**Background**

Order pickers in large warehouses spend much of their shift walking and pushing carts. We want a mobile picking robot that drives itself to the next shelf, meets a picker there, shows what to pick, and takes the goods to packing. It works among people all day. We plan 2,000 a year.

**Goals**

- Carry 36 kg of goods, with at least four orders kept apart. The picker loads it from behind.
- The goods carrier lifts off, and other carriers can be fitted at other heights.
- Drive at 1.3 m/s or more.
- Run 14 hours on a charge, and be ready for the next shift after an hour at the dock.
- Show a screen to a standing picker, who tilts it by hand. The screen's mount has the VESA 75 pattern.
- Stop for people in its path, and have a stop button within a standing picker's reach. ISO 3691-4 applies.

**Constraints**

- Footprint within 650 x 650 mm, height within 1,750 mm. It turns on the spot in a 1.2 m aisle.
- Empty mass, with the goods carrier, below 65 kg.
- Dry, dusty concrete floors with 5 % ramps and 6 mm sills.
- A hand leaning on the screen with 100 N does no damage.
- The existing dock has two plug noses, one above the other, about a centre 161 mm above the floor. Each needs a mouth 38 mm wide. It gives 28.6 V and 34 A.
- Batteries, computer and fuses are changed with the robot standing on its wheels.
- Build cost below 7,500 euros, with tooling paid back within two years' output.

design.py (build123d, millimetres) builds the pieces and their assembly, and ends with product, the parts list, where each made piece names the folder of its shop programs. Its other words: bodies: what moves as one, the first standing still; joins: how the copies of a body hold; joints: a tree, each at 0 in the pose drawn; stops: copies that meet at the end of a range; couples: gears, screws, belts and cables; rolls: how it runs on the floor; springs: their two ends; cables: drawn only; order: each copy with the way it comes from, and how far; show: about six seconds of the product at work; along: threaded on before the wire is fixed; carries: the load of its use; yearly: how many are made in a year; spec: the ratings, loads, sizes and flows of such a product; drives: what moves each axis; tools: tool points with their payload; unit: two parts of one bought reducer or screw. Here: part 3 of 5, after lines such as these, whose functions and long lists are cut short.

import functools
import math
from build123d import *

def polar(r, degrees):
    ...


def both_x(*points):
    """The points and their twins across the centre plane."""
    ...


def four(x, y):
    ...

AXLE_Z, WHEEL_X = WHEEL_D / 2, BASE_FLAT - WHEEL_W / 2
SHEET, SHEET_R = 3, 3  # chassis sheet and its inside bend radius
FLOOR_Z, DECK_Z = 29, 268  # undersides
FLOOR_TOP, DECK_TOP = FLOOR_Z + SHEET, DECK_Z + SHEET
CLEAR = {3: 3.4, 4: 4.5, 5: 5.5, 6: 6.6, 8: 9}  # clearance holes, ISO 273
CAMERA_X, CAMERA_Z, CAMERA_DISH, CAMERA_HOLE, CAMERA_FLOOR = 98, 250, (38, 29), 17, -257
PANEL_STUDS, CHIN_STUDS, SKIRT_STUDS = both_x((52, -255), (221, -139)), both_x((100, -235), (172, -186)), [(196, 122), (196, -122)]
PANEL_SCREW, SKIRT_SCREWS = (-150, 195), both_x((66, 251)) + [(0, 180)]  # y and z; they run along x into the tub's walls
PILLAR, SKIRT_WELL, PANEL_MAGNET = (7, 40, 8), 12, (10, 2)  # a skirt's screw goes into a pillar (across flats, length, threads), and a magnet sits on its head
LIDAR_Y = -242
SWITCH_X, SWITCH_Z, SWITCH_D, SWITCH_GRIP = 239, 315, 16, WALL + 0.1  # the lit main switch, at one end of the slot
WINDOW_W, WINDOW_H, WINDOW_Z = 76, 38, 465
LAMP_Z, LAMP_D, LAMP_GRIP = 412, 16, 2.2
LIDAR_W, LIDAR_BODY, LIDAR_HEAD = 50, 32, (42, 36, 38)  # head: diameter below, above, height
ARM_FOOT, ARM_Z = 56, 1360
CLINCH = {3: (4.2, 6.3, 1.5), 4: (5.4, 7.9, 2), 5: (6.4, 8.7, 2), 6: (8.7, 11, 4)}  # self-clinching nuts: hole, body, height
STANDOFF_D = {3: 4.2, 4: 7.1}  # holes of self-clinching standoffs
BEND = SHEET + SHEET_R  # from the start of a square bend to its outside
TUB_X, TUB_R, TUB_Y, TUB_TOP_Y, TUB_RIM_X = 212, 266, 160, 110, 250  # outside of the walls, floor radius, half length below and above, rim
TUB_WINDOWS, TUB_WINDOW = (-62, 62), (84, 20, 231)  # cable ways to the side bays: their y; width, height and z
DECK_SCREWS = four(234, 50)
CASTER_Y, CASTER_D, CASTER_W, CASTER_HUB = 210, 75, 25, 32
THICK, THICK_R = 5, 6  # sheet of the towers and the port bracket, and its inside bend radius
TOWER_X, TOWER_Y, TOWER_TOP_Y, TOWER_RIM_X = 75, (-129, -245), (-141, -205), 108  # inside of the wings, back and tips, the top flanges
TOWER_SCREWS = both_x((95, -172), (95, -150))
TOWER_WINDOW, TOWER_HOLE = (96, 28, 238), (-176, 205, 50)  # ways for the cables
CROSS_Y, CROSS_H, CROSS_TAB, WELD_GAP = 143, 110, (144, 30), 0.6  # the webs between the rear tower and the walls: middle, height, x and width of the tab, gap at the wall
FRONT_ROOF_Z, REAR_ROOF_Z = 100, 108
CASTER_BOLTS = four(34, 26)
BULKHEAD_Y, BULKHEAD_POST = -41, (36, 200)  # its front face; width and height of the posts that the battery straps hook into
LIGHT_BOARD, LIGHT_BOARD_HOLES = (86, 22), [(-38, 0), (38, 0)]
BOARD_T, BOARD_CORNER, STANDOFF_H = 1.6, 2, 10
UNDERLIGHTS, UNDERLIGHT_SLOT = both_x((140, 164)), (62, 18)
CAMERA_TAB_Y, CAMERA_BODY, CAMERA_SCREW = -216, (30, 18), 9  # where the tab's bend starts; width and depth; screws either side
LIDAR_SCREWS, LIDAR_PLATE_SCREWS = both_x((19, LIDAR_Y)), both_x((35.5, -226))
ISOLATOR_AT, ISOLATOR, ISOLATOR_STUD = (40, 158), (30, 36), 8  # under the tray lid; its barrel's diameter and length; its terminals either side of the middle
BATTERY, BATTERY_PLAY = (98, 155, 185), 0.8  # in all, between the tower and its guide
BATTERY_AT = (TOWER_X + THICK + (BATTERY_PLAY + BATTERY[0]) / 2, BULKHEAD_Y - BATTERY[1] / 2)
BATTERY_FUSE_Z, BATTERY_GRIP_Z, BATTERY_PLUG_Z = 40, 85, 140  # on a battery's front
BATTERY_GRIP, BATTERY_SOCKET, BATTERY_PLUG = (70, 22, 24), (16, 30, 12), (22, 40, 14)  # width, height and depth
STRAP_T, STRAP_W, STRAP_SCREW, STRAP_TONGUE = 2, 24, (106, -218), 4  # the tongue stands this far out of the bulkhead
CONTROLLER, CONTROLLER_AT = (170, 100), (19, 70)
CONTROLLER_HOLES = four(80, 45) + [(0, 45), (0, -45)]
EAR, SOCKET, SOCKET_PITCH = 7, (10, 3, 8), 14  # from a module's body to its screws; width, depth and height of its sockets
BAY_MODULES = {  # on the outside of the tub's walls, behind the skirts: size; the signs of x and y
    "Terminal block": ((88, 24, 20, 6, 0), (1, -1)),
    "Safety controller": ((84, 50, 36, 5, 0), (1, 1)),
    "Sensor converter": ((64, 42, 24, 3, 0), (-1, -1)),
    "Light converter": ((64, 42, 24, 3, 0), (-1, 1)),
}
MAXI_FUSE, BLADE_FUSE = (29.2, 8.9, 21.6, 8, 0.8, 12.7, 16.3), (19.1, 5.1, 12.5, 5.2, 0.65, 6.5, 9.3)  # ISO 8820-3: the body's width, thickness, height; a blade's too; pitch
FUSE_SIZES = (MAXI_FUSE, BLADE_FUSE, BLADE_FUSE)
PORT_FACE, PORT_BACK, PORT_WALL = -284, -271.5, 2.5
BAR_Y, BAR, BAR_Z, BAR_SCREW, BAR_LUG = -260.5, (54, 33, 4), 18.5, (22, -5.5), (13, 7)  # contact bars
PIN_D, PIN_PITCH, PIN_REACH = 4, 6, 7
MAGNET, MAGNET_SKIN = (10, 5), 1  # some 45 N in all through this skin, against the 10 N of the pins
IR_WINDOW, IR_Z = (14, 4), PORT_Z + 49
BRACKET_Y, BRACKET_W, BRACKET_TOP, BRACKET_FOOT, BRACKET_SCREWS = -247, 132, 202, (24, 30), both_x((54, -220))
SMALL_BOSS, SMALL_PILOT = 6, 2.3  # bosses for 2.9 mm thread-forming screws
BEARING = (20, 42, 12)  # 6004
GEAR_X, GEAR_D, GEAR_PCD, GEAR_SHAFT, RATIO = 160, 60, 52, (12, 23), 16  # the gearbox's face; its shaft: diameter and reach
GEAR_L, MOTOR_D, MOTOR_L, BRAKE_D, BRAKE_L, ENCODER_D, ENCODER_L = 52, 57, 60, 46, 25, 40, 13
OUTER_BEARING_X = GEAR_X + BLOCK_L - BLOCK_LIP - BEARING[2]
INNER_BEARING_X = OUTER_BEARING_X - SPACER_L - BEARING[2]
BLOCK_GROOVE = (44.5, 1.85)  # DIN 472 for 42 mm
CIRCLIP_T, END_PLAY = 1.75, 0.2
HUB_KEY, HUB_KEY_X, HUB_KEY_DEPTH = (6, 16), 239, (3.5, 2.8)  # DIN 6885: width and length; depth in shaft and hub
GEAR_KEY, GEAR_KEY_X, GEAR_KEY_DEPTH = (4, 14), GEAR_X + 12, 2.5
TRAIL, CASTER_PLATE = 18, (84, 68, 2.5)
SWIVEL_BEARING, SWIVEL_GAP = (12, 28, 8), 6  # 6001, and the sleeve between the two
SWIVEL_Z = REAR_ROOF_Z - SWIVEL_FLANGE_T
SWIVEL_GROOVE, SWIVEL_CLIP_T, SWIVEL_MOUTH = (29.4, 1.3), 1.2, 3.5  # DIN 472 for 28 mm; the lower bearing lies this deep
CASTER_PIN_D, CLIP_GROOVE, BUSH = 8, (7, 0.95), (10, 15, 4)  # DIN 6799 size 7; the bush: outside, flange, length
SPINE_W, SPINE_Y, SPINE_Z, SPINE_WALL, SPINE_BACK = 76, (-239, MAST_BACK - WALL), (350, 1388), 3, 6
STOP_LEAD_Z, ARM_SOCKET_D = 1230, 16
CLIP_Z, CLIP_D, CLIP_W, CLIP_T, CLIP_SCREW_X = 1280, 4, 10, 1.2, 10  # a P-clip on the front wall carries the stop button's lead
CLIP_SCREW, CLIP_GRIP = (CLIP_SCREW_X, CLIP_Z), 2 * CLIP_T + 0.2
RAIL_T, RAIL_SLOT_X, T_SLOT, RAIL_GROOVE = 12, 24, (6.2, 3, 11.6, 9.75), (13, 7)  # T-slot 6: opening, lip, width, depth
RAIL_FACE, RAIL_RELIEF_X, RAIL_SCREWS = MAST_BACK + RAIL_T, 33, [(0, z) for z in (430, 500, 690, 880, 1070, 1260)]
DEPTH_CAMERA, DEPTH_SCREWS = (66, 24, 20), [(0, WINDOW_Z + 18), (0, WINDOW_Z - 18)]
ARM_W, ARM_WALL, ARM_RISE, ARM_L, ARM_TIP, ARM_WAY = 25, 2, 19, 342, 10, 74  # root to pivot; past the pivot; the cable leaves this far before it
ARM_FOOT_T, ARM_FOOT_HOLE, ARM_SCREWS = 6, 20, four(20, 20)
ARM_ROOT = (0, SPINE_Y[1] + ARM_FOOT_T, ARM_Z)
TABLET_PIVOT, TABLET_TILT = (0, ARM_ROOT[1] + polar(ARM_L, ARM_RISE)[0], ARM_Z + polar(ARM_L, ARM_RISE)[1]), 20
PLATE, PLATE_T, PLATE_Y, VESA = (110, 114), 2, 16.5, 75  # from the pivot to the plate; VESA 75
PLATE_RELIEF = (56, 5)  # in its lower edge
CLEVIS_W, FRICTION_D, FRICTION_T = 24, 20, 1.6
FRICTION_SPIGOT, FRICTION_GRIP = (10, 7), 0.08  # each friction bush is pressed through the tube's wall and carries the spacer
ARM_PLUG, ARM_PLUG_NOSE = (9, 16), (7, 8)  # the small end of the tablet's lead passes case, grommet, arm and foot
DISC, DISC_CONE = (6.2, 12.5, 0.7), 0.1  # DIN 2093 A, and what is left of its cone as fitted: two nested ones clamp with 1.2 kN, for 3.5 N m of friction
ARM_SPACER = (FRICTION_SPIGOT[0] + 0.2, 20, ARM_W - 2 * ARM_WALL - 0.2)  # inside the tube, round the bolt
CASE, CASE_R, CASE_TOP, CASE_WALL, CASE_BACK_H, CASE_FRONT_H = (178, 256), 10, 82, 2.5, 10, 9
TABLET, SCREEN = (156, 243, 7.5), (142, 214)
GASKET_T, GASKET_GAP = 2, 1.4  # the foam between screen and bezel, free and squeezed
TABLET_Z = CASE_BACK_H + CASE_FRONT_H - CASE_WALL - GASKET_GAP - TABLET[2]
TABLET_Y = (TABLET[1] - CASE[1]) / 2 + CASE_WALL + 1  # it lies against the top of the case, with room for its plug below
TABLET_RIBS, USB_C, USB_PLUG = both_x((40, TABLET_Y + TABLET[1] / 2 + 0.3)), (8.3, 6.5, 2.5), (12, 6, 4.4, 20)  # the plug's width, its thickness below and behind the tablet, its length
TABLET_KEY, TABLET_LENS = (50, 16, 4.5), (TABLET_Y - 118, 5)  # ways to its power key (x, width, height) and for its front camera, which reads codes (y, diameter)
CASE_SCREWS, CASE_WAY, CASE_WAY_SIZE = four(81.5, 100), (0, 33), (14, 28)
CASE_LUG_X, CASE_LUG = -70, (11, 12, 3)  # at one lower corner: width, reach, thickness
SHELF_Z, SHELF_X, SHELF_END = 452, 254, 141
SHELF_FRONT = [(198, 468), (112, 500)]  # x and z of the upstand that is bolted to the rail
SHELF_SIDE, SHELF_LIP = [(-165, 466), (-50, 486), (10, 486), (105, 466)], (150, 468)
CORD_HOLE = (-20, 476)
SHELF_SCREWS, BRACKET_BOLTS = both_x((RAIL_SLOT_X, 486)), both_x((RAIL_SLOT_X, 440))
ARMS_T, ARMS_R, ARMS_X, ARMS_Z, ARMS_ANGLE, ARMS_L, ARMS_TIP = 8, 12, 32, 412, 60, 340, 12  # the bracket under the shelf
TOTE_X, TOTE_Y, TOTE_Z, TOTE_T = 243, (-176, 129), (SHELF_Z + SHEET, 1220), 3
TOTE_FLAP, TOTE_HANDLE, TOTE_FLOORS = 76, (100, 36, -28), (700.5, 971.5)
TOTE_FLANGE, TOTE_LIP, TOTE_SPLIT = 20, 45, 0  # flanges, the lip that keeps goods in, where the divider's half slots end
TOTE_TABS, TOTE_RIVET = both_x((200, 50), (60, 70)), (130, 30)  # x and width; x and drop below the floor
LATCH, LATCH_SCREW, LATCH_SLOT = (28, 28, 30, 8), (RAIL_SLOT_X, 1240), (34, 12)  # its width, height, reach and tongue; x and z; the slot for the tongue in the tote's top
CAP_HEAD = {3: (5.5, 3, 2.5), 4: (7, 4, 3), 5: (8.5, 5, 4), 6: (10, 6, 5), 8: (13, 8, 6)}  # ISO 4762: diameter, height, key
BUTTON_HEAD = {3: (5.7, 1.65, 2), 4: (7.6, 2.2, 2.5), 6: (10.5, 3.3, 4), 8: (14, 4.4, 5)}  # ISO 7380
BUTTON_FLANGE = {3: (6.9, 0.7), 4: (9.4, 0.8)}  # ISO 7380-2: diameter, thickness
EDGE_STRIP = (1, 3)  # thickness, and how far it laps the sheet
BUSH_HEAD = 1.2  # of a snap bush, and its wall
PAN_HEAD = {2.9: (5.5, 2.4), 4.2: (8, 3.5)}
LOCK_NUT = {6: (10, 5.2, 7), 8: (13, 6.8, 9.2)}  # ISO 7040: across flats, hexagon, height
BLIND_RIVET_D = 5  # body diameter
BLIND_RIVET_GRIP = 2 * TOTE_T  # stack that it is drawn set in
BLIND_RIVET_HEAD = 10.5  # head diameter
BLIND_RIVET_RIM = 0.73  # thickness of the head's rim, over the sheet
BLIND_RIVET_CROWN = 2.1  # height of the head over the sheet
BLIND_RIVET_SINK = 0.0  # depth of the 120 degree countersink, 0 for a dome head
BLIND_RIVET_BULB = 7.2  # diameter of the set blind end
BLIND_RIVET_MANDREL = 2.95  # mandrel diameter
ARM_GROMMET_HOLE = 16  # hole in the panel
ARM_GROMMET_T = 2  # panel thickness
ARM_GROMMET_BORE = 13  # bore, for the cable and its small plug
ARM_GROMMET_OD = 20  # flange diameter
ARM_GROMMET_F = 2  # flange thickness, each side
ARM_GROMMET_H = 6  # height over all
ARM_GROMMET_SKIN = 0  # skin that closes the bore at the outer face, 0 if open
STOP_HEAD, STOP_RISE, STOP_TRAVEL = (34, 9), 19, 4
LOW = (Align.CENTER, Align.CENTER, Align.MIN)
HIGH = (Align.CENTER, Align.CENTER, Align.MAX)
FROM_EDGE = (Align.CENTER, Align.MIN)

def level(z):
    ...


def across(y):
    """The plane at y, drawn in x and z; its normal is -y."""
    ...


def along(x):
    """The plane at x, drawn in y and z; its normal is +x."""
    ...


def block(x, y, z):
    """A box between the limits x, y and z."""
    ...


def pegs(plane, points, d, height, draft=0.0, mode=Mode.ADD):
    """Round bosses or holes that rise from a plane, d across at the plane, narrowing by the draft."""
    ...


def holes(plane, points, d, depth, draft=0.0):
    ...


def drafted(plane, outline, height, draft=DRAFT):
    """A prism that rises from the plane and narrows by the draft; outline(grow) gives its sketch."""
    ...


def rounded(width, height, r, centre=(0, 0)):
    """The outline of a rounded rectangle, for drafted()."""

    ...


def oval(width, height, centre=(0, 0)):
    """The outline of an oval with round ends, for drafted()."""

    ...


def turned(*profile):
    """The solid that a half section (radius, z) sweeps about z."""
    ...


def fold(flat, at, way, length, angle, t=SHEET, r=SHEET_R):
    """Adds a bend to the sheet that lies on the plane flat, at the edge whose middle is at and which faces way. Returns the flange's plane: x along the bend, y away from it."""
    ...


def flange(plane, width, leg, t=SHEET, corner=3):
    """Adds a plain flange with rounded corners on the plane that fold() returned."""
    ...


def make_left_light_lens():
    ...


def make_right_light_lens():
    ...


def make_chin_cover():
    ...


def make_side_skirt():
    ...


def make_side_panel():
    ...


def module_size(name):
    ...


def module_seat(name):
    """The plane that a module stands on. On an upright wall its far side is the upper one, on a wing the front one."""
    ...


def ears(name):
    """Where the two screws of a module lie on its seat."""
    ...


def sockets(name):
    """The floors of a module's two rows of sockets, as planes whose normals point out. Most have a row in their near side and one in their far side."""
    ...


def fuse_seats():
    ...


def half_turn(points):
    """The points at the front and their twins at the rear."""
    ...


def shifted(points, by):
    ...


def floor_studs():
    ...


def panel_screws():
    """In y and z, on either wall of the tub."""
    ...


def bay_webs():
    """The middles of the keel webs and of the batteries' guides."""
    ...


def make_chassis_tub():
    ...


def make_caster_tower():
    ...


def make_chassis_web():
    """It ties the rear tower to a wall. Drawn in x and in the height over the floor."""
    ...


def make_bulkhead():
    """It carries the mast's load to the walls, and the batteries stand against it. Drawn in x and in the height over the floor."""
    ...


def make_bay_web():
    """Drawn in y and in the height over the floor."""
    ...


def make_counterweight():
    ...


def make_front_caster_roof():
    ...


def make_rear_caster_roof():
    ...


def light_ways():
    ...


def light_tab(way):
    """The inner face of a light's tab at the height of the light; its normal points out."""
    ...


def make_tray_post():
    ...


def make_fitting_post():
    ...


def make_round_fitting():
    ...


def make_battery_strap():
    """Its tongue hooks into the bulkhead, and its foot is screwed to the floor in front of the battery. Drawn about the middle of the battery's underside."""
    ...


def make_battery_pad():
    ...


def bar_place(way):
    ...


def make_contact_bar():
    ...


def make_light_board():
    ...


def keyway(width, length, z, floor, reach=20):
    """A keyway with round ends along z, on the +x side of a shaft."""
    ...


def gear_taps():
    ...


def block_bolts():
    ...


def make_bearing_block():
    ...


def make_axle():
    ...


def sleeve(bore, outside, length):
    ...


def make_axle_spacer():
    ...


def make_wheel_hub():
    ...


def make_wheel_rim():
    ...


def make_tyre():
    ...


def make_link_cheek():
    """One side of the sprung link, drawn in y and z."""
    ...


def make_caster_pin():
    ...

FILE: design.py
def make_arm_foot():
    with BuildPart() as foot:
        with BuildSketch():
            RectangleRounded(ARM_FOOT, ARM_FOOT, 4)
        extrude(amount=ARM_FOOT_T)
        holes(Plane.XY, ARM_SCREWS, CLEAR[5], ARM_FOOT_T)
        holes(Plane.XY, [(0, 0)], ARM_FOOT_HOLE, ARM_FOOT_T)
    return foot.part


def make_tablet_arm():
    with BuildPart() as arm:
        with BuildSketch(across(-ARM_W)):
            RectangleRounded(ARM_W, ARM_W, 1)
            Rectangle(ARM_W - 2 * ARM_WALL, ARM_W - 2 * ARM_WALL, mode=Mode.SUBTRACT)
        extrude(amount=ARM_W + ARM_L + ARM_TIP, dir=(0, 1, 0))
        split(bisect_by=Plane((0, 0, 0), z_dir=(0, *polar(1, -ARM_RISE))))
        holes(along(-ARM_W / 2), [(ARM_L, 0)], FRICTION_SPIGOT[0], ARM_W)
        holes(level(-ARM_W / 2), [(0, ARM_L - ARM_WAY)], ARM_GROMMET_HOLE, ARM_WALL)
    return arm.part


def make_arm_spacer():
    return sleeve(*ARM_SPACER)


def make_friction_bush():
    """Its collar lies between the arm and an ear of the clevis."""
    bore, collar, r, length = DISC[0] / 2, FRICTION_D / 2, (FRICTION_SPIGOT[0] + FRICTION_GRIP) / 2, FRICTION_SPIGOT[1]
    with BuildPart() as bush:
        add(turned((bore, -length), (r - 0.5, -length), (r, 0.5 - length), (r, 0), (collar, 0), (collar, FRICTION_T - 0.6), (collar - 0.6, FRICTION_T), (bore, FRICTION_T)))
    return bush.part


def make_tablet_clevis():
    base, inside = across(PLATE_Y), ARM_W / 2 + FRICTION_T
    with BuildPart() as clevis:
        with BuildSketch(base):
            Rectangle(2 * (inside - PLATE_T), CLEVIS_W)
        extrude(amount=PLATE_T)
        for way in (0, 180):
            ear = fold(base, polar(inside - PLATE_T, way), way, CLEVIS_W, 90, PLATE_T, PLATE_T)
            flange(ear, CLEVIS_W, PLATE_Y - 2 * PLATE_T + CLEVIS_W / 2, PLATE_T, CLEVIS_W / 2 - 1)
        holes(along(-ARM_W), [(0, 0)], CLEAR[6] - 0.2, 2 * ARM_W)
    return clevis.part


def make_tablet_plate():
    with BuildPart() as plate:
        with BuildSketch():
            RectangleRounded(*PLATE, 6)
            with Locations((0, PLATE[1] / 2)):
                RectangleRounded(PLATE_RELIEF[0], 2 * PLATE_RELIEF[1], 4, mode=Mode.SUBTRACT)
        extrude(amount=PLATE_T)
        holes(Plane.XY, four(VESA / 2, VESA / 2), CLEAR[4], PLATE_T)
    return plate.part


def vesa_holes():
    """In the case's coordinates, whose y runs down the screen."""
    return shifted(four(VESA / 2, VESA / 2), (0, CASE_TOP - CASE[1] / 2))


def case_outline(inset):
    return rounded(CASE[0] - 2 * inset, CASE[1] - 2 * inset, CASE_R - inset)


def make_tablet_case_back():
    with BuildPart() as case:
        add(drafted(level(CASE_BACK_H), case_outline(0), -CASE_BACK_H))
        fillet(case.edges().group_by(Axis.Z)[0], 2)
        add(drafted(level(CASE_BACK_H), case_outline(CASE_WALL), CASE_WALL - CASE_BACK_H), mode=Mode.SUBTRACT)
        for x in (-52, 52):  # two of the three bars that it lies on when it is set down
            add(drafted(Plane.XY, rounded(55, 9, 4, (x, CASE[1] / 2 - 32)), -1.2, 20))
        add(drafted(Plane.XY, rounded(44, 9, 4, (0, 10 - CASE[1] / 2)), -1.2, 20))
        pegs(level(CASE_WALL), vesa_holes(), 10, TABLET_Z - CASE_WALL, 1)
        pegs(level(CASE_WALL), both_x((55, 75)), 7, TABLET_Z - CASE_WALL, 1)
        holes(level(TABLET_Z), both_x((55, 75)), 4, CASE_WALL - TABLET_Z, 1)
        holes(Plane.XY, vesa_holes(), 5, TABLET_Z)
        holes(Plane.XY, CASE_SCREWS, CLEAR[3], CASE_WALL)
        extrude(oval(*CASE_WAY_SIZE, CASE_WAY)(0), amount=CASE_WALL, dir=(0, 0, 1), mode=Mode.SUBTRACT)
        for x, y in TABLET_RIBS:  # the tablet stands on them
            reach = (CASE[1] - CASE_WALL) / 2 - y
            add(drafted(level(CASE_WALL), rounded(1.8, reach, 0.6, (x, y + reach / 2)), CASE_BACK_H - CASE_WALL, 1))
        width, reach, thick = CASE_LUG
        tab = drafted(level(CASE_BACK_H), oval(width, 2 * reach, (CASE_LUG_X, CASE[1] / 2)), -thick)
        add(tab.split(Plane((0, (CASE[1] - CASE_WALL) / 2, 0), z_dir=(0, 1, 0))))
        holes(level(CASE_BACK_H), [(CASE_LUG_X, CASE[1] / 2 + reach - width / 2)], 4, -thick)
    return case.part


def key_notch():
    return drafted(Plane.XY, rounded(TABLET_KEY[1], 4 * CASE_WALL, 1, (TABLET_KEY[0], -CASE[1] / 2)), TABLET_KEY[2], 5)


def make_tablet_case_bezel():
    face, reach = CASE_FRONT_H - CASE_WALL, CASE_BACK_H - CASE_WALL
    with BuildPart() as bezel:
        add(drafted(Plane.XY, case_outline(0), CASE_FRONT_H))
        fillet(bezel.edges().group_by(Axis.Z)[-1], 2)
        add(drafted(Plane.XY, case_outline(CASE_WALL), face), mode=Mode.SUBTRACT)
        add(drafted(level(face), rounded(*SCREEN, 3, (0, TABLET_Y)), CASE_WALL, -30), mode=Mode.SUBTRACT)
        holes(level(face), [(0, TABLET_LENS[0])], TABLET_LENS[1], CASE_WALL, -30)
        add(key_notch(), mode=Mode.SUBTRACT)
        pegs(level(face), CASE_SCREWS, SMALL_BOSS + 0.3, -face - reach, 0.6)
        holes(level(-reach), CASE_SCREWS, SMALL_PILOT + 0.1, face + reach - 0.5, 0.5)
    return bezel.part


def make_screen_gasket():
    with BuildPart() as gasket:
        with BuildSketch():
            RectangleRounded(TABLET[0] - 2, SCREEN[1] + 16, 6)
            RectangleRounded(SCREEN[0] + 2, SCREEN[1] + 2, 4, mode=Mode.SUBTRACT)
        extrude(amount=GASKET_T)
    return gasket.part


def upstand(flat, at, way, corners, length, t=SHEET):
    """Adds a square bend and a flange with the given corners (along the bend, height), which stands on the bend's whole length."""
    plane = fold(flat, at, way, length, 90)
    with BuildSketch() as outline:
        Polygon((-length / 2, 0), (length / 2, 0), *corners, align=None)
        fillet(outline.vertices().filter_by(lambda v: v.Y > 1), 5)
    extrude(plane * outline.sketch, amount=t, dir=plane.z_dir)
    return plane


def make_tote_shelf():
    flat, front, back, edge, low = level(SHELF_Z), RAIL_FACE + BEND, SHELF_END - BEND, SHELF_X - BEND, SHELF_Z + BEND
    with BuildPart() as shelf:
        with BuildSketch(flat) as floor:
            with Locations((0, front)):
                Rectangle(2 * edge, back - front, align=FROM_EDGE)
            fillet(floor.vertices(), 12)
            with Locations(*both_x((185, -80), (60, 40)), (0, -80)):
                Circle(36, mode=Mode.SUBTRACT)
        extrude(amount=SHEET)
        upstand(flat, (0, front), -90, [(side * x, z - low) for side in (1, -1) for x, z in SHELF_FRONT[::side]], 2 * SHELF_FRONT[0][0])
        upstand(flat, (0, back), 90, [(side * SHELF_LIP[0], SHELF_LIP[1] + 3 - low) for side in (1, -1)], 2 * SHELF_LIP[0])
        middle = (SHELF_SIDE[0][0] + SHELF_SIDE[-1][0]) / 2
        for side, way in ((1, 0), (-1, 180)):
            upstand(flat, (side * edge, middle), way, [(side * (middle - y), z + 3 - low) for y, z in SHELF_SIDE[::side]], SHELF_SIDE[-1][0] - SHELF_SIDE[0][0])
        holes(across(RAIL_FACE), SHELF_SCREWS, CLEAR[6], -SHEET)
        holes(along(-SHELF_X), [CORD_HOLE], 8, 2 * SHELF_X)  # for the elastic cord
    return shelf.part


def make_shelf_bracket():
    back, height = across(RAIL_FACE + ARMS_T), SHELF_Z - ARMS_Z
    with BuildPart() as bracket:
        with BuildSketch(back), Locations((0, ARMS_Z)):
            Rectangle(2 * ARMS_X, height, align=FROM_EDGE)
        extrude(amount=ARMS_T)
        for way in (0, 180):
            arm = fold(back, (polar(ARMS_X, way)[0], ARMS_Z + height / 2), way, height, -ARMS_ANGLE, ARMS_T, ARMS_R)
            up = arm.x_dir.Z
            with BuildSketch(arm):
                Polygon(*[(up * (height / 2 - drop), run) for drop, run in ((0, 0), (0, ARMS_L), (ARMS_TIP, ARMS_L), (height, 30), (height, 0))], align=None)
            extrude(amount=ARMS_T, dir=arm.z_dir)
        holes(back, BRACKET_BOLTS, CLEAR[6], ARMS_T)
    return bracket.part


def tote_slots(middle, tabs):
    """The slots for the tabs of both floors, in a wall whose middle height is y = 0."""
    with BuildSketch() as slots:
        for x, width in tabs:
            with Locations(*[(x, z + TOTE_T / 2 - middle) for z in TOTE_FLOORS]):
                Rectangle(width + 1, TOTE_T + 0.4)
    return slots.sketch

def make_tote_side():
    t, height, front = TOTE_T, TOTE_Z[1] - TOTE_Z[0], TOTE_Y[0] + 2 * TOTE_T
    side = along(TOTE_X - t)
    with BuildPart() as wall:
        with BuildSketch(side):
            with Locations(((front + TOTE_Y[1]) / 2, 0)):
                Rectangle(TOTE_Y[1] - front, height)
            with Locations((TOTE_HANDLE[2], 0)):
                SlotOverall(*TOTE_HANDLE[:2], mode=Mode.SUBTRACT)
        extrude(amount=t)
        flange(fold(side, (front, 0), 180, height, -90, t, t), height, TOTE_FLAP - 2 * t, t, 2)
        extrude(across(TOTE_Y[0]) * tote_slots(sum(TOTE_Z) / 2, TOTE_TABS[:1]), amount=t, dir=(0, 1, 0), mode=Mode.SUBTRACT)
    return wall.part


def tote_rivets():
    return both_x((TOTE_RIVET[0], TOTE_FLOORS[0] - TOTE_RIVET[1]))


def make_tote_back():
    middle = sum(TOTE_Z) / 2
    with BuildPart() as wall:
        with BuildSketch():
            Rectangle(2 * (TOTE_X - 2 * TOTE_T), TOTE_Z[1] - TOTE_Z[0])
            add(tote_slots(middle, TOTE_TABS), mode=Mode.SUBTRACT)
        extrude(amount=TOTE_T)
        holes(Plane.XY, shifted(tote_rivets(), (0, -middle)), BLIND_RIVET_D + 0.1, TOTE_T)
    return wall.part


def tote_pan(turn):
    """What the floors and ends of the tote array share: a sheet with a lip at the rear, and side flanges that turn up (1) or down."""
    t = TOTE_T
    edge, front, back = TOTE_X - 3 * t, TOTE_Y[0] + 4 * t, TOTE_Y[1] - 2 * t
    with BuildPart() as pan:
        with BuildSketch(), Locations((0, front)):
            Rectangle(2 * edge, back - front, align=FROM_EDGE)
        extrude(amount=t)
        lip, rise = fold(Plane.XY, (0, back), 90, 2 * edge, 90, t, t), TOTE_LIP - 2 * t
        flange(lip, 2 * edge, rise, t, 2)
        for way in (0, 180):
            if turn < 0:  # the lip of a floor is its beam, and is welded to the sides by these tabs
                flange(fold(lip, (polar(edge, way)[0], rise / 2), way, rise - 2 * t, 90, t, t), rise - 2 * t, TOTE_FLANGE, t)
            flange(fold(Plane.XY, (polar(edge, way)[0], (front + back) / 2), way, back - front - 4, 90 * turn, t, t), back - front - 4, TOTE_FLANGE, t)
    return pan.part


def make_tote_end():
    front, length = TOTE_Y[0] + 4 * TOTE_T, 2 * TOTE_X - 8 * TOTE_T
    with BuildPart() as end:
        add(tote_pan(1))
        flange(fold(Plane.XY, (0, front), -90, length, 90, TOTE_T, TOTE_T), length, TOTE_FLANGE, TOTE_T)
        slot = (-RAIL_SLOT_X, RAIL_FACE + 2 * BEND + LATCH[2] - SHEET / 2)  # for the latch, when this end is turned over as the top
        extrude(rounded(*LATCH_SLOT, 2, slot)(0), amount=TOTE_T, dir=(0, 0, 1), mode=Mode.SUBTRACT)
    return end.part


def make_tote_floor():
    t, front = TOTE_T, TOTE_Y[0] + 4 * TOTE_T
    with BuildPart() as floor:
        add(tote_pan(-1))
        with BuildSketch():
            for x, width in TOTE_TABS:  # they pass through the back wall, the outer ones through the flaps too
                with Locations((x, front)):
                    Rectangle(width, (4 if abs(x) > TOTE_X - TOTE_FLAP else 3) * t + 2, align=(Align.CENTER, Align.MAX))
        extrude(amount=t)
        for at in both_x((TOTE_RIVET[0], front)):
            flange(fold(Plane.XY, at, -90, 56, -90, t, t), 56, TOTE_RIVET[1] + 10, t, 6)
        holes(across(TOTE_Y[0] + 2 * t), both_x((TOTE_RIVET[0], -TOTE_RIVET[1])), BLIND_RIVET_D + 0.1, -t)
        add(block((-t / 2 - 0.2, t / 2 + 0.2), (front, TOTE_SPLIT), (0, t)), mode=Mode.SUBTRACT)
    return floor.part


def make_tote_divider():
    t = TOTE_T
    with BuildPart() as divider:
        with BuildSketch() as outline:
            with Locations((TOTE_Y[0] + 3 * t, TOTE_Z[0] + t)):
                Rectangle(TOTE_Y[1] - TOTE_Y[0] - 4 * t - 1, TOTE_Z[1] - TOTE_Z[0] - 2 * t, align=(Align.MIN, Align.MIN))
            chamfer(outline.vertices(), 5)
            with Locations(*[(TOTE_SPLIT, z) for z in TOTE_FLOORS]):
                Rectangle(TOTE_Y[1], t + 0.4, align=(Align.MIN, Align.MIN), mode=Mode.SUBTRACT)
                with Locations((TOTE_Y[1] - TOTE_SPLIT - 3 * t, 0)):
                    Rectangle(3 * t, 3 * t, align=(Align.MIN, Align.MIN), mode=Mode.SUBTRACT)
        extrude(amount=t)
    return divider.part


def make_tote_latch():
    """It hooks the top of the tote array to the rail. Loosened, it slides up the rail and frees it."""
    upright, (width, height, reach, tongue) = across(RAIL_FACE + SHEET), LATCH
    foot = (RAIL_SLOT_X, TOTE_Z[1] + 2 + BEND)
    with BuildPart() as latch:
        with BuildSketch(upright) as outline:
            with Locations(foot):
                Rectangle(width, height, align=FROM_EDGE)
            fillet(outline.vertices().group_by(Axis.Y)[-1], 4)
        extrude(amount=SHEET)
        leg = fold(upright, foot, -90, width, -90)
        with BuildSketch(leg):
            Rectangle(width, reach, align=FROM_EDGE)
        extrude(amount=SHEET)
        flange(fold(leg, (0, reach), 90, width, 90), width, tongue)
        holes(upright, [LATCH_SCREW], CLEAR[6], SHEET)
    return latch.part


def socket_in(z, key, depth):
    with BuildSketch() as hexagon:
        RegularPolygon(key / 2, 6, major_radius=False)
    extrude(level(z) * hexagon.sketch, amount=depth, dir=(0, 0, -1), mode=Mode.SUBTRACT)


def shank(d, length):
    return [(0, -length), (0.4 * d, -length), (d / 2, 0.1 * d - length), (d / 2, 0)]


@functools.cache
def make_cap_screw(d, length):
    head, height, key = CAP_HEAD[d]
    with BuildPart() as screw:
        add(turned(*shank(d, length), (head / 2, 0), (head / 2, 0.9 * height), (head / 2 - 0.1 * height, height), (0, height)))
        socket_in(height, key, 0.55 * height)
    return screw.part


@functools.cache
def make_button_screw(d, length):
    head, height, key = BUTTON_HEAD[d]
    with BuildPart() as screw:
        add(turned(*shank(d, length), (head / 2, 0), (head / 2, 0.15 * height), (0.45 * head, 0.4 * height), (0.62 * key, height), (0, height)))
        socket_in(height, key, 0.6 * height)
    return screw.part


@functools.cache
def make_flange_screw(d, length):
    (head, height, key), (rim, thick) = BUTTON_HEAD[d], BUTTON_FLANGE[d]
    with BuildPart() as screw:
        add(turned(*shank(d, length), (rim / 2, 0), (rim / 2, thick), (0.45 * head, thick), (0.62 * key, height), (0, height)))
        socket_in(height, key, 0.6 * height)
    return screw.part


def make_disc_spring():
    bore, outside, t = DISC
    return turned((outside / 2, 0), (outside / 2, t), (bore / 2, t + DISC_CONE), (bore / 2, DISC_CONE))


@functools.cache
def make_tapping_screw(d, length):
    head, height = PAN_HEAD[d]
    with BuildPart() as screw:
        add(turned((0, -length), (0.1 * d, -length), (d / 2, 0.8 * d - length), (d / 2, 0), (head / 2, 0), (head / 2, 0.55 * height), (0.33 * head, height), (0, height)))
        with Locations((0, 0, height)):
            Box(d, 0.22 * d, height, mode=Mode.SUBTRACT)
            Box(0.22 * d, d, height, mode=Mode.SUBTRACT)
    return screw.part


@functools.cache
def make_clinch_nut(d):
    hole, body, height = CLINCH[d]
    return turned((d / 2, -0.9), (hole / 2, -0.9), (hole / 2, 0), (body / 2, 0), (body / 2, height), (d / 2, height))


@functools.cache
def make_standoff(d, length):
    return sleeve(d, STANDOFF_D[d], length)


def make_pillar():
    flats, length, thread = PILLAR
    with BuildPart() as pillar:
        with BuildSketch():
            RegularPolygon(flats / 2, 6, major_radius=False)
        extrude(amount=length)
        add(turned(*shank(4, thread), (0, 0)))
        holes(level(length), [(0, 0)], 4, -thread)
    return pillar.part


def make_lock_nut(d):
    flats, hexagon, height = LOCK_NUT[d]
    with BuildPart() as nut:
        with BuildSketch():
            RegularPolygon(flats / 2, 6, major_radius=False)
        extrude(amount=hexagon)
        Cylinder(0.46 * flats, height, align=LOW)
        Cylinder(d / 2, height, align=LOW, mode=Mode.SUBTRACT)
    return nut.part


def make_inner_ring(size):
    return sleeve(size[0], size[0] + 0.318 * (size[1] - size[0]), size[2])


def make_outer_ring(size):
    bore, outside, width = size
    land, race = outside / 2 - 0.15 * (outside - bore), bore / 2 + 0.159 * (outside - bore) + 0.1
    return turned((land, 0), (outside / 2, 0), (outside / 2, width), (land, width), (land, width - 0.3), (race, width - 0.3), (race, 0.3), (land, 0.3))


def make_bore_circlip(groove, bore, t):
    with BuildPart() as clip:
        add(sleeve(bore - 0.12 * bore, groove, t))
        add(block((0, bore), (-0.1 * bore, 0.1 * bore), (0, t)), mode=Mode.SUBTRACT)
    return clip.part


def make_e_clip():
    with BuildPart() as clip:
        add(sleeve(CLIP_GROOVE[0], 2 * CLIP_GROOVE[0], 0.9))
        add(block((0, 9), (-2.92, 2.92), (0, 0.9)), mode=Mode.SUBTRACT)
    return clip.part


def make_key(width, length):
    with BuildPart() as key:
        with BuildSketch(Plane.YZ):
            SlotOverall(length, width, rotation=90)
        extrude(amount=width)
    return key.part


def make_link_bush():
    outside, rim, length = BUSH
    return turned((CASTER_PIN_D / 2, 1), (rim / 2, 1), (rim / 2, 0), (outside / 2, 0), (outside / 2, 1 - length), (CASTER_PIN_D / 2, 1 - length))


def make_gearbox_case():
    pilot = BEARING[1] / 2 - 0.02
    with BuildPart() as case:
        add(turned((6.1, 3), (pilot, 3), (pilot, 0), (GEAR_D / 2, 0), (GEAR_D / 2, -GEAR_L), (4.2, -GEAR_L), (4.2, 4 - GEAR_L), (24, 4 - GEAR_L), (24, -16), (6.1, -16)))
        holes(Plane.XY, gear_taps(), 5, -12)
    return case.part


def make_gearbox_output():
    r, reach = GEAR_SHAFT[0] / 2, GEAR_SHAFT[1]
    with BuildPart() as output:
        add(turned((0, reach), (r - 0.5, reach), (r - 0.01, reach - 0.5), (r - 0.01, -16.1), (23.5, -16.1), (23.5, 4.5 - GEAR_L), (5.5, 4.5 - GEAR_L), (5.5, 18 - GEAR_L), (0, 18 - GEAR_L)))
        add(keyway(GEAR_KEY[0] - 0.03, GEAR_KEY[1], GEAR_KEY_X - GEAR_X, r - GEAR_KEY_DEPTH), mode=Mode.SUBTRACT)  # P9
    return output.part


def make_motor_stator():
    return turned((4.1, 0), (MOTOR_D / 2, 0), (MOTOR_D / 2, -MOTOR_L), (4.1, -MOTOR_L), (4.1, 8 - MOTOR_L), (15.5, 8 - MOTOR_L), (15.5, -8), (4.1, -8))


def make_motor_rotor():
    brake, code = -MOTOR_L - 0.2, -MOTOR_L - BRAKE_L - 4
    return turned((0, 17), (5, 17), (5, 5), (4, 5), (4, -8.1), (15, -8.1), (15, 8.1 - MOTOR_L), (4, 8.1 - MOTOR_L), (4, brake), (16.5, brake), (16.5, brake - 4), (3, brake - 4), (3, code), (13, code), (13, code - 2), (0, code - 2))


def make_motor_brake():
    return turned((17.5, 0), (BRAKE_D / 2, 0), (BRAKE_D / 2, -BRAKE_L), (3.5, -BRAKE_L), (3.5, -4.4), (17.5, -4.4))


def make_motor_encoder():
    return turned((15, 0), (ENCODER_D / 2, 0), (ENCODER_D / 2, 1 - ENCODER_L), (ENCODER_D / 2 - 1, -ENCODER_L), (0, -ENCODER_L), (0, -7), (15, -7))


def make_caster_plate():
    t = CASTER_PLATE[2]
    with BuildPart() as plate:
        with BuildSketch():
            RectangleRounded(*CASTER_PLATE[:2], 6)
        extrude(amount=-t)
        holes(Plane.XY, CASTER_BOLTS, CLEAR[6] + 0.4, -t)
        add(turned((0, -t), (18, -t), (23, -6.5), (5, -6.5), (5, -14.2), (7.5, -14.2), (5, -16.5), (0, -16.5)))  # upper race and kingpin
    return plate.part


def make_caster_swivel():
    top, axle, t = -11.5, CASTER_D / 2 - FRONT_ROOF_Z, 2.5
    with BuildPart() as fork:
        with BuildSketch(Plane.XZ), Locations((0, top - 50)):
            RectangleRounded(CASTER_HUB + 2 * t, 100, 6)
            RectangleRounded(CASTER_HUB, 100 - 2 * t, 3.5, mode=Mode.SUBTRACT)
        extrude(amount=60, both=True)
        with BuildSketch(Plane.YZ) as side:
            Polygon((-25, top), (-25, top - 8), (TRAIL - 6, axle - 11), (TRAIL + 13, axle - 11), (25, top), align=None)
            fillet(side.vertices().group_by(Axis.Y)[0], 8)
        extrude(amount=30, both=True, mode=Mode.INTERSECT)
        add(turned((0, top), (25, top), (23, -6.6), (0, -6.6)))  # lower race
        holes(Plane.XY, [(0, 0)], 10.2, -16)
        pegs(along(-CASTER_HUB / 2 - t), [(TRAIL, axle)], 8, CASTER_HUB + 2 * t)
        for way in (1, -1):
            pegs(along(way * (CASTER_HUB / 2 + t)), [(TRAIL, axle)], 13, way * 5)
    return fork.part


def make_caster_wheel(bore):
    r, half, hub = CASTER_D / 2, CASTER_W / 2, CASTER_HUB / 2 - 0.2
    side = [(bore / 2, hub), (9, hub), (9, 5), (25, 5), (25, half - 1), (29, half - 1), (29, half), (r, half)]
    with BuildPart() as wheel:
        add(turned(*side, *[(x, -z) for x, z in side[::-1]]))
        fillet(wheel.edges().filter_by(GeomType.CIRCLE).group_by(SortBy.RADIUS)[-1], 4)
    return wheel.part


def battery_front(z):
    return across(-BATTERY[1] / 2).shift_origin((0, -BATTERY[1] / 2, z))


def plug_nose(pinch=0.0):
    """One cut corner keys it."""
    width, height, depth = BATTERY_SOCKET
    with BuildPart() as nose:
        with BuildSketch() as outline:
            Rectangle(width - pinch, height - pinch)
            chamfer(outline.vertices().group_by(Axis.Y)[-1].sort_by(Axis.X)[0], 5)
        extrude(amount=-depth)
    return nose.part


def make_battery():
    width, height, depth = BATTERY_GRIP
    with BuildPart() as battery:
        Box(*BATTERY, align=LOW)
        fillet(battery.edges(), 4)
        with Locations(battery_front(BATTERY_GRIP_Z)):  # a pocket with a lip to pull it by
            Box(width, height, depth, align=HIGH, mode=Mode.SUBTRACT)
            with Locations((0, height / 2, -depth / 4)):
                Box(width, height, depth * 3 / 4, align=HIGH, mode=Mode.SUBTRACT)
        add(battery_front(BATTERY_PLUG_Z) * plug_nose(0.06), mode=Mode.SUBTRACT)  # its contacts pinch plug and fuse
        add(battery_front(BATTERY_FUSE_Z) * make_fuse(MAXI_FUSE, 0.06), mode=Mode.SUBTRACT)
    return battery.part


def make_battery_plug():
    """Its leads leave upward."""
    with BuildPart() as plug:
        Box(*BATTERY_PLUG, align=LOW)
        fillet(plug.edges().filter_by(Axis.Z), 3)
        add(plug_nose())
    return plug.part


def make_port_lug():
    with BuildPart() as lug_:
        with BuildSketch(), Locations((0, -5)):
            SlotCenterToCenter(10, 8, rotation=90)
        extrude(amount=1)
        pegs(Plane.XY, [(0, -10)], 6.5, 14)
        holes(Plane.XY, [(0, 0)], 4.3, 1)
    return lug_.part


def make_spring_pin():
    """Barrel and plunger as one."""
    tip = BAR[2] + PIN_REACH
    return turned((0, 0), (1.47, 0), (1.47, BAR[2]), (PIN_D / 2, BAR[2]), (PIN_D / 2, tip - 3.5), (1.3, tip - 3.5), (1.3, tip - 0.8), (0.6, tip), (0, tip))


def make_magnet(size):
    with BuildPart() as magnet:
        Cylinder(size[0] / 2, size[1], align=LOW)
    return magnet.part


def make_infrared_link():
    with BuildPart() as link:
        extrude(rounded(*IR_WINDOW, 1)(0), amount=PORT_WALL)
        Box(IR_WINDOW[0] + 2, IR_WINDOW[1] + 2, 6, align=HIGH)
    return link.part


def make_module(name, fins=0):
    """A bought unit with two mounting ears, two rows of sockets, and fins if it runs warm."""
    length, width, height, _, shift = module_size(name)
    with BuildPart() as module:
        with BuildSketch():
            RectangleRounded(length, width, 2)
        extrude(amount=height)
        with BuildSketch(), Locations((0, shift)):
            RectangleRounded(length + 4 * EAR - 2, min(width, 30) - 6, 3)
        extrude(amount=SHEET)
        holes(Plane.XY, ears(name), CLEAR[4] + 0.3, SHEET)
        for row in sockets(name):
            with Locations(*row):
                Box(SOCKET[0], SOCKET[2], SOCKET[1], align=LOW, mode=Mode.SUBTRACT)
        if fins:
            at, groove = ((0, width / 2, height), (width / 2, 2 * (height - SHEET))) if height > width else ((0, 0, height), (width, height / 2.5))  # down its back, if it stands on edge
            with Locations(at), GridLocations(length / (fins + 1), 0, fins, 1):
                Box(length / (fins + 1) / 2, *groove, mode=Mode.SUBTRACT)
    return module.part


def make_fuse(size, pinch=0.0):
    width, thick, height, blade, blade_t, deep, pitch = size
    with BuildPart() as fuse:
        Box(thick, width, height, align=LOW)
        with GridLocations(0, pitch, 1, 2):
            Box(blade_t - pinch, blade, deep, align=HIGH)
    return fuse.part


def make_fuse_block():
    size = module_size("Fuse block")
    with BuildPart() as holder:
        add(make_module("Fuse block"))
        for at, fuse in zip(fuse_seats(), FUSE_SIZES):
            with Locations((*at, size[2])):
                add(make_fuse(fuse, 0.06), mode=Mode.SUBTRACT)  # its contacts pinch the blades
    return holder.part


def make_lidar():
    below, above, height = LIDAR_HEAD
    with BuildPart() as lidar:
        with BuildSketch():
            RectangleRounded(LIDAR_W, LIDAR_W, 4)
        extrude(amount=LIDAR_BODY)
        with Locations((0, 0, LIDAR_BODY)):
            Cone(below / 2, above / 2, height, align=LOW)
        holes(Plane.XY, shifted(LIDAR_SCREWS, (0, -LIDAR_Y)), 3, 7)
    return lidar.part


def make_camera():
    width, depth = CAMERA_BODY
    reach = CAMERA_TAB_Y - BEND - CAMERA_FLOOR + 2
    with BuildPart() as camera:
        with BuildSketch(), Locations((0, -2)):
            RectangleRounded(width, width - 4, 3)
        extrude(amount=depth)
        add(turned((0, depth), (7, depth), (7, reach - 6), (7.7, reach - 6), (7.7, reach), (5.5, reach), (4.5, reach - 1), (0, reach - 0.2)))
        holes(Plane.XY, both_x((CAMERA_SCREW, -3)), 3, 7)
    return camera.part


def make_depth_camera():
    width, height, depth = DEPTH_CAMERA
    with BuildPart() as camera:
        with BuildSketch():
            SlotOverall(width, height)
        extrude(amount=depth)
        with BuildSketch():
            RectangleRounded(16, 46, 3)
        extrude(amount=SHEET)
        holes(Plane.XY, shifted(DEPTH_SCREWS, (0, -WINDOW_Z)), CLEAR[3], SHEET)
        holes(level(depth), [(x, 0) for x in (-22, 0, 22)], 10, -1)
    return camera.part


def make_power_button():
    """Body and cap as one."""
    return turned((0, 2), (LAMP_D / 2, 2), (LAMP_D / 2 + 1.8, 1), (LAMP_D / 2 + 1.8, 0), (LAMP_D / 2, 0), (LAMP_D / 2, -13), (0, -13))


def make_main_switch():
    """Body and knob as one."""
    r = SWITCH_D / 2
    with BuildPart() as switch:
        add(turned((0, 3), (r, 3), (r + 1.5, 2), (r + 1.5, 0), (r, 0), (r, -24), (0, -24)))
        extrude(level(3) * oval(4, SWITCH_D - 2)(0), amount=6, dir=(0, 0, 1))
    return switch.part


def make_battery_isolator():
    """Body and knob as one."""
    r, length = ISOLATOR[0] / 2, ISOLATOR[1]
    with BuildPart() as isolator:
        add(turned((0, 5), (r + 4, 5), (r + 6, 3), (r + 6, 0), (r, 0), (r, -length), (0, -length)))
        extrude(level(5) * oval(2 * r + 6, 9)(0), amount=16, dir=(0, 0, 1))
        pegs(level(-length), both_x((ISOLATOR_STUD, 0)), 9, -6)
    return isolator.part


def make_thumb_screw():
    return turned(*shank(4, 10), (4.75, 0), (4.75, 19), (4, 20), (0, 20))


def make_latch_thumb_screw():
    return turned(*shank(6, 12), (8, 0), (8, 11), (7, 12), (0, 12))


def make_stop_body():
    with BuildPart() as body:
        add(turned((6.7, 5), (9, 5), (10, 4), (10, 0), (8, 0), (8, -9.5), (0, -9.5), (0, 0), (6.7, 0)))
        with Locations((0, 0, -9.5)):
            Box(13, 9, 18, align=HIGH)  # two contacts, which pass through the nut
    return body.part


def make_stop_head():
    d, height = STOP_HEAD
    with BuildPart() as head:
        with Locations((0, 0, STOP_RISE)):
            Cylinder(d / 2, height, align=HIGH)
        fillet(head.edges().group_by(Axis.Z)[-1], 4)
        pegs(level(STOP_TRAVEL), [(0, 0)], 13.2, STOP_RISE - height)
    return head.part


def make_slot_nut():
    with BuildPart() as nut:
        with BuildSketch(along(-6)):
            Polygon(*[(side * y, z) for side in (1, -1) for y, z in [(2.95, 0.9), (2.95, 0), (5.3, 0), (5.3, -3.2), (3.5, -5)][::side]], align=None)
        extrude(amount=17)
        with Locations((8.9, 0, -4.7)):
            Sphere(1.5)
        holes(level(1), [(0, 0)], 6, -7)
    return nut.part


def make_tablet():
    with BuildPart() as tablet:
        with BuildSketch():
            RectangleRounded(*TABLET[:2], 9)
        extrude(amount=TABLET[2] - 1)
        add(usb_tongue(0.05, 0.3), mode=Mode.SUBTRACT)
    return tablet.part


def usb_tongue(play=0, end_play=0):
    """USB type C, in the middle of the tablet's lower edge."""
    width, depth, height = USB_C
    return extrude(across(TABLET[1] / 2) * oval(width, height, (0, TABLET[2] / 2))(play), amount=depth + end_play, dir=(0, -1, 0))


def make_tablet_plug():
    """It turns back behind the tablet."""
    (width, below, behind, length), edge = USB_PLUG, TABLET[1] / 2
    with BuildPart() as plug:
        add(block((-width / 2, width / 2), (edge + below - length, edge + below), (-behind, TABLET[2] - 1)))
        fillet(plug.edges().filter_by(Axis.X), 1.5)
        add(block((-width, width), (0, edge), (-0.1, TABLET[2])), mode=Mode.SUBTRACT)
        add(usb_tongue())
    return plug.part


def make_tablet_screen():
    with BuildPart() as screen:
        with BuildSketch():
            RectangleRounded(*TABLET[:2], 9)
        extrude(amount=1)
    return screen.part


def make_blind_rivet_body():
    bore, back = BLIND_RIVET_MANDREL / 2, -BLIND_RIVET_GRIP
    with BuildPart() as body:
        with BuildSketch(Plane.XZ):
            with BuildLine():
                Polyline((BLIND_RIVET_HEAD / 2, BLIND_RIVET_RIM), (BLIND_RIVET_HEAD / 2, 0), (BLIND_RIVET_D / 2, -BLIND_RIVET_SINK), (BLIND_RIVET_D / 2, back))
                Spline((BLIND_RIVET_D / 2, back), (BLIND_RIVET_BULB / 2, back - 0.4 * BLIND_RIVET_D), (0.54 * BLIND_RIVET_D, back - BLIND_RIVET_D), tangents=((1, 0), (-0.2, -1)))  # swollen by the mandrel
                Polyline((0.54 * BLIND_RIVET_D, back - BLIND_RIVET_D), (bore, back - BLIND_RIVET_D), (bore, BLIND_RIVET_CROWN))
                ThreePointArc((bore, BLIND_RIVET_CROWN), (0.32 * BLIND_RIVET_HEAD, BLIND_RIVET_RIM + 0.72 * (BLIND_RIVET_CROWN - BLIND_RIVET_RIM)), (BLIND_RIVET_HEAD / 2, BLIND_RIVET_RIM))
            make_face()
        revolve(axis=Axis.Z)
    return body.part


def make_blind_rivet_mandrel():
    top, tail = 0.3 * BLIND_RIVET_CROWN, -BLIND_RIVET_GRIP - BLIND_RIVET_D
    with BuildPart() as mandrel:
        with Locations((0, 0, (top + tail) / 2)):
            Cylinder(BLIND_RIVET_MANDREL / 2, top - tail)  # broken off inside the head
        with Locations((0, 0, tail - 0.2 * BLIND_RIVET_D)):
            Cylinder(0.46 * BLIND_RIVET_D, 0.4 * BLIND_RIVET_D)
        fillet(mandrel.edges().group_by(Axis.Z)[0], 0.25 * BLIND_RIVET_D)
    return mandrel.part


def make_brass_insert():
    return turned((2, 0), (2.5, 0), (2.5, -6), (2, -6))


def make_snap_bush(hole, panel):
    """A head, and two barbed fingers."""
    r = hole / 2
    with BuildPart() as bush:
        add(turned((r - BUSH_HEAD, BUSH_HEAD), (r + 1.5, BUSH_HEAD), (r + 1.5, 0), (r, 0), (r, -panel - 0.1), (r + 0.3, -panel - 0.1), (r - 0.4, -panel - 4), (r - BUSH_HEAD, -panel - 4)))
        Box(hole / 3, hole + 2, panel + 4, align=HIGH, mode=Mode.SUBTRACT)
    return bush.part


def make_edge_strip(opening, panel):
    """A rubber channel that lines an opening in a sheet; opening(grow) gives its outline."""
    t, lap = EDGE_STRIP
    with BuildPart() as strip:
        extrude(opening(0), amount=panel, dir=(0, 0, 1))
        for z in (-t, panel):
            extrude(level(z) * opening(lap), amount=t, dir=(0, 0, 1))
        extrude(level(-t) * opening(-t), amount=panel + 2 * t, dir=(0, 0, 1), mode=Mode.SUBTRACT)
    return strip.part


def disc(d):
    """The outline of a circle, for make_edge_strip()."""

    def outline(grow):
        with BuildSketch() as sketch:
            Circle(d / 2 + grow)
        return sketch.sketch

    return outline


def make_p_clip():
    """The cable runs along y."""
    r, bend, end = (CLIP_D + CLIP_T) / 2, 1 + CLIP_T / 2, CLIP_SCREW_X + CLIP_W / 2  # to the middle of the band
    axis, upper = r + CLIP_T / 2, CLIP_GRIP - CLIP_T / 2
    fall = math.degrees(math.asin((axis - upper - bend) / (r + bend)))
    knee = polar(r + bend, fall)[0]
    with BuildPart() as clip:
        with BuildLine(Plane.XZ) as band:
            Line((end, CLIP_T / 2), (0, CLIP_T / 2))
            CenterArc((0, axis), r, -90, -270 - fall)
            CenterArc((knee, upper + bend), bend, 180 - fall, 90 + fall)
            Line((knee, upper), (end, upper))
        with BuildSketch(Plane((end, 0, CLIP_T / 2), x_dir=(0, 1, 0), z_dir=(-1, 0, 0))):
            Rectangle(CLIP_W, CLIP_T)
        sweep(path=band.line)
        holes(Plane.XY, [(CLIP_SCREW_X, 0)], CLEAR[4], CLIP_GRIP)
    return clip.part


def make_arm_socket():
    """Its contacts pinch the plug."""
    r, (nose, depth) = ARM_SOCKET_D / 2, ARM_PLUG_NOSE
    with BuildPart() as socket_:
        add(make_snap_bush(ARM_SOCKET_D, SPINE_BACK))
        add(turned((0, BUSH_HEAD), (r, BUSH_HEAD), (r, 0), (r - 3, 0), (r - 3, -depth - 4), (0, -depth - 4)))
        holes(level(BUSH_HEAD), [(0, 0)], nose - 0.06, -depth - 0.5)
    return socket_.part


def make_arm_plug():
    (d, length), (nose, depth) = ARM_PLUG, ARM_PLUG_NOSE
    return turned((0, -depth), (nose / 2, -depth), (nose / 2, 0), (d / 2, 0), (d / 2, length - 5), (d / 2 - 1.5, length), (0, length))


def make_arm_grommet_grommet():
    with BuildPart() as grommet:
        with Locations((0, 0, ARM_GROMMET_F / 2), (0, 0, -ARM_GROMMET_T - ARM_GROMMET_F / 2)):
            Cylinder(ARM_GROMMET_OD / 2, ARM_GROMMET_F)
        fillet(grommet.edges(), 0.4 * ARM_GROMMET_F)
        with Locations((0, 0, -ARM_GROMMET_T / 2)):
            Cylinder(ARM_GROMMET_HOLE / 2, ARM_GROMMET_T)  # the groove that the panel sits in
        with Locations((0, 0, ARM_GROMMET_F - ARM_GROMMET_SKIN)):
            Cylinder(ARM_GROMMET_BORE / 2, ARM_GROMMET_H - ARM_GROMMET_SKIN, align=(Align.CENTER, Align.CENTER, Align.MAX), mode=Mode.SUBTRACT)
        rims = grommet.edges().filter_by(GeomType.CIRCLE).filter_by(lambda e: abs(e.radius - ARM_GROMMET_BORE / 2) < 0.01).sort_by(Axis.Z)
        fillet(rims[:1] if ARM_GROMMET_SKIN else rims, 0.2 * ARM_GROMMET_F)
    return grommet.part


UP, DOWN, FRONT, REAR, LEFT, RIGHT = (0, 0, 1), (0, 0, -1), (0, -1, 0), (0, 1, 0), (1, 0, 0), (-1, 0, 0)
HERE, ABOUT = Location(), Rot(0, 0, 180)
ENDS = [HERE, ABOUT]  # front and rear, or left and right
SIDES = [end * Location((0, 0, AXLE_Z), (0, 90, 0)) for end in ENDS]  # z runs outward along the axle
FRONT_CASTER, REAR_CASTER = Pos(0, -CASTER_Y), Pos(0, CASTER_Y)
ARM_PLACE, TILT = Location(ARM_ROOT, (ARM_RISE, 0, 0)), Location(TABLET_PIVOT, (TABLET_TILT, 0, 0))
CASE_PLACE = TILT * Location((0, PLATE_Y, CASE_TOP - CASE[1] / 2), (-90, 0, 0))
TABLET_PLACE = CASE_PLACE * Pos(0, TABLET_Y, PLATE_T + TABLET_Z)
BATTERIES, STRAPS = ([Pos(*at, FLOOR_TOP) for at in both_x((x, BATTERY_AT[1]))] for x in (BATTERY_AT[0], STRAP_SCREW[0]))


def on(plane, points, z=0.0, flip=False, frame=HERE):
    """Places at points of a plane, z above it, with their axis along its normal or against it."""
    return [frame * plane.location * Location((*p, z), (180 * flip, 0, 0)) for p in points]


def flat(points, z, flip=False, frame=HERE):
    return on(Plane.XY, points, z, flip, frame)


def on_sides(x, points=((0, 0),), flip=False):
    return [place for side in SIDES for place in flat(points, x, flip, side)]


def light_boards():
    """On the four tabs of the deck, and face down over the two slots in the floor."""
    return [light_tab(way).location * Pos(0, 0, STANDOFF_H) for way in light_ways()] + flat(UNDERLIGHTS, FLOOR_Z + STANDOFF_H + BOARD_T, True)


def module(name, fins=0):
    return module_seat(name) * make_module(name, fins)


def at_ears(names, z, flip=False):
    """At the screws of these modules, z above their seats."""
    return [p for name in names for p in on(module_seat(name), ears(name), z, flip)]


def on_walls(x, points, flip=False):
    """At points (y, z) on both sides, with their axis outward or inward."""
    return [p for end in ENDS for p in on(along(x), points, 0, flip, end)]


def studs(z):
    """On the deck and under the floor, z along each from the far face of its sheet."""
    return flat(half_turn(PANEL_STUDS), DECK_Z + z) + flat(floor_studs(), FLOOR_TOP - z, True)


def light_standoffs():
    return [p for way in light_ways() for p in on(light_tab(way), LIGHT_BOARD_HOLES)] + [p for at in UNDERLIGHTS for p in flat(shifted(LIGHT_BOARD_HOLES, at), FLOOR_Z)]


if __name__ == "__main__":
    m3, m4, m6 = make_button_screw(3, 8), make_button_screw(4, 12), make_button_screw(6, 12)
    flanged, web, bay_web, disc_spring, pillar = make_flange_screw(4, 12), make_chassis_web(), make_bay_web(), make_disc_spring(), make_pillar()
    sensor_bush, hole_strip, panel_magnet = make_snap_bush(16, SHEET), make_edge_strip(disc(TOWER_HOLE[2]), THICK), make_magnet(PANEL_MAGNET)
    window_strip, wall_strip = make_edge_strip(rounded(*TOWER_WINDOW[:2], 10), THICK), make_edge_strip(rounded(*TUB_WINDOW[:2], 8), SHEET)
    nut4, nut6, tapping = make_clinch_nut(4), make_clinch_nut(6), make_tapping_screw(4.2, 13)
    tower, strap, pad, battery, battery_plug = make_caster_tower(), make_battery_strap(), make_battery_pad(), make_battery(), make_battery_plug()
    maxi_fuse, thumb_screw = make_fuse(MAXI_FUSE), make_thumb_screw()
    bearing_block, axle, spacer, hub, rim, tyre = make_bearing_block(), make_axle(), make_axle_spacer(), make_wheel_hub(), make_wheel_rim(), make_tyre()
    gearbox, output, stator, rotor, brake, encoder = make_gearbox_case(), make_gearbox_output(), make_motor_stator(), make_motor_rotor(), make_motor_brake(), make_motor_encoder()
    inner, outer, small_inner, small_outer = make_inner_ring(BEARING), make_outer_ring(BEARING), make_inner_ring(SWIVEL_BEARING), make_outer_ring(SWIVEL_BEARING)
    circlip, hub_key, gear_key, end_washer = make_bore_circlip(BLOCK_GROOVE[0], BEARING[1], CIRCLIP_T), make_key(*HUB_KEY), make_key(*GEAR_KEY), sleeve(8.4, 24, 2)
    pin, e_clip, bush, bar, spring_pin, port_lug, magnet = make_caster_pin(), make_e_clip(), make_link_bush(), make_contact_bar(), make_spring_pin(), make_port_lug(), make_magnet(MAGNET)
    tray_post, fitting_post, fitting, light_board, camera = make_tray_post(), make_fitting_post(), make_round_fitting(), make_light_board(), make_camera()
    skirt, side_panel, chin, lens_left, lens_right = make_side_skirt(), make_side_panel(), make_chin_cover(), make_left_light_lens(), make_right_light_lens()
    tote_side, tote_end, tote_floor, slot_nut = make_tote_side(), make_tote_end(), make_tote_floor(), make_slot_nut()
    rivet, mandrel, cheek, weight = make_blind_rivet_body(), make_blind_rivet_mandrel(), make_link_cheek(), make_counterweight()
    friction_bush, insert, panel_nut = make_friction_bush(), make_brass_insert(), sleeve(16, 20, 4)

    bearing_xs, swivel_zs = (INNER_BEARING_X, OUTER_BEARING_X), (SWIVEL_Z + SWIVEL_MOUTH, SWIVEL_Z + SWIVEL_MOUTH + SWIVEL_BEARING[2] + SWIVEL_GAP)
    ear, springs = ARM_W / 2 + FRICTION_T + PLATE_T, 2 * DISC[2] + DISC_CONE
    wheel_at, bars = (TRAIL, CASTER_D / 2), [bar_place(1), bar_place(-1)]
    controller_holes, tote_middle = shifted(CONTROLLER_HOLES, CONTROLLER_AT), Pos(0, 0, sum(TOTE_Z) / 2)
    fuses, rivets = on(module_seat("Fuse block"), fuse_seats(), module_size("Fuse block")[2]), on(across(TOTE_Y[0] + TOTE_T), tote_rivets())
    assembly = Compound(children=[
        HERE * make_chassis_tub(),  # Chassis tub-1
        *[end * tower for end in ENDS],  # Caster tower
        *[end * Location((0, y, FLOOR_TOP), (90, 0, 0)) * web for end, y in zip(ENDS, (CROSS_Y, -CROSS_Y))],  # Chassis web
        Location((0, BULKHEAD_Y + SHEET / 2, FLOOR_TOP), (90, 0, 0)) * make_bulkhead(),  # Bulkhead-1
        *[Pos(*at, FLOOR_TOP) * along(0).location * bay_web for at in bay_webs()],  # Bay web
        FRONT_CASTER * Pos(0, 0, FRONT_ROOF_Z) * make_front_caster_roof(),  # Front caster roof-1
        ABOUT * FRONT_CASTER * Pos(0, 0, REAR_ROOF_Z) * make_rear_caster_roof(),  # Rear caster roof-1
        *[p * nut4 for p in flat(both_x(STRAP_SCREW), FLOOR_Z, True)],  # Floor nut
        *[p * nut4 for p in on_walls(TUB_X - SHEET, panel_screws() + SKIRT_SCREWS, True)],  # Cover nut
        *[p * nut4 for p in at_ears(BAY_MODULES, -SHEET, True)],  # Bay nut
        *[p * wall_strip for p in on_walls(TUB_X - SHEET, [(y, TUB_WINDOW[2]) for y in TUB_WINDOWS])],  # Wall window strip
        *[p * nut4 for p in flat(DECK_SCREWS, DECK_Z - SHEET, True)],  # Rim nut
        *[p * nut6 for p in on_sides(TUB_X - SHEET, block_bolts(), True)],  # Wall nut
        *[p * nut6 for p in flat(half_turn(TOWER_SCREWS), DECK_Z - THICK, True)],  # Tower nut
        *[p * hole_strip for x in (TOWER_X, -TOWER_X - THICK) for p in on(along(x), [TOWER_HOLE[:2]], frame=ABOUT)],  # Tower hole strip
        on(across(TOWER_Y[0]), [(0, TOWER_WINDOW[2])])[0] * window_strip,  # Tower window strip-1
        *[p * nut6 for p in flat(CASTER_BOLTS, FRONT_ROOF_Z + SHEET, False, FRONT_CASTER)],  # Roof nut
        *[p * nut4 for p in flat(BRACKET_SCREWS, FRONT_ROOF_Z, True)],  # Bracket nut
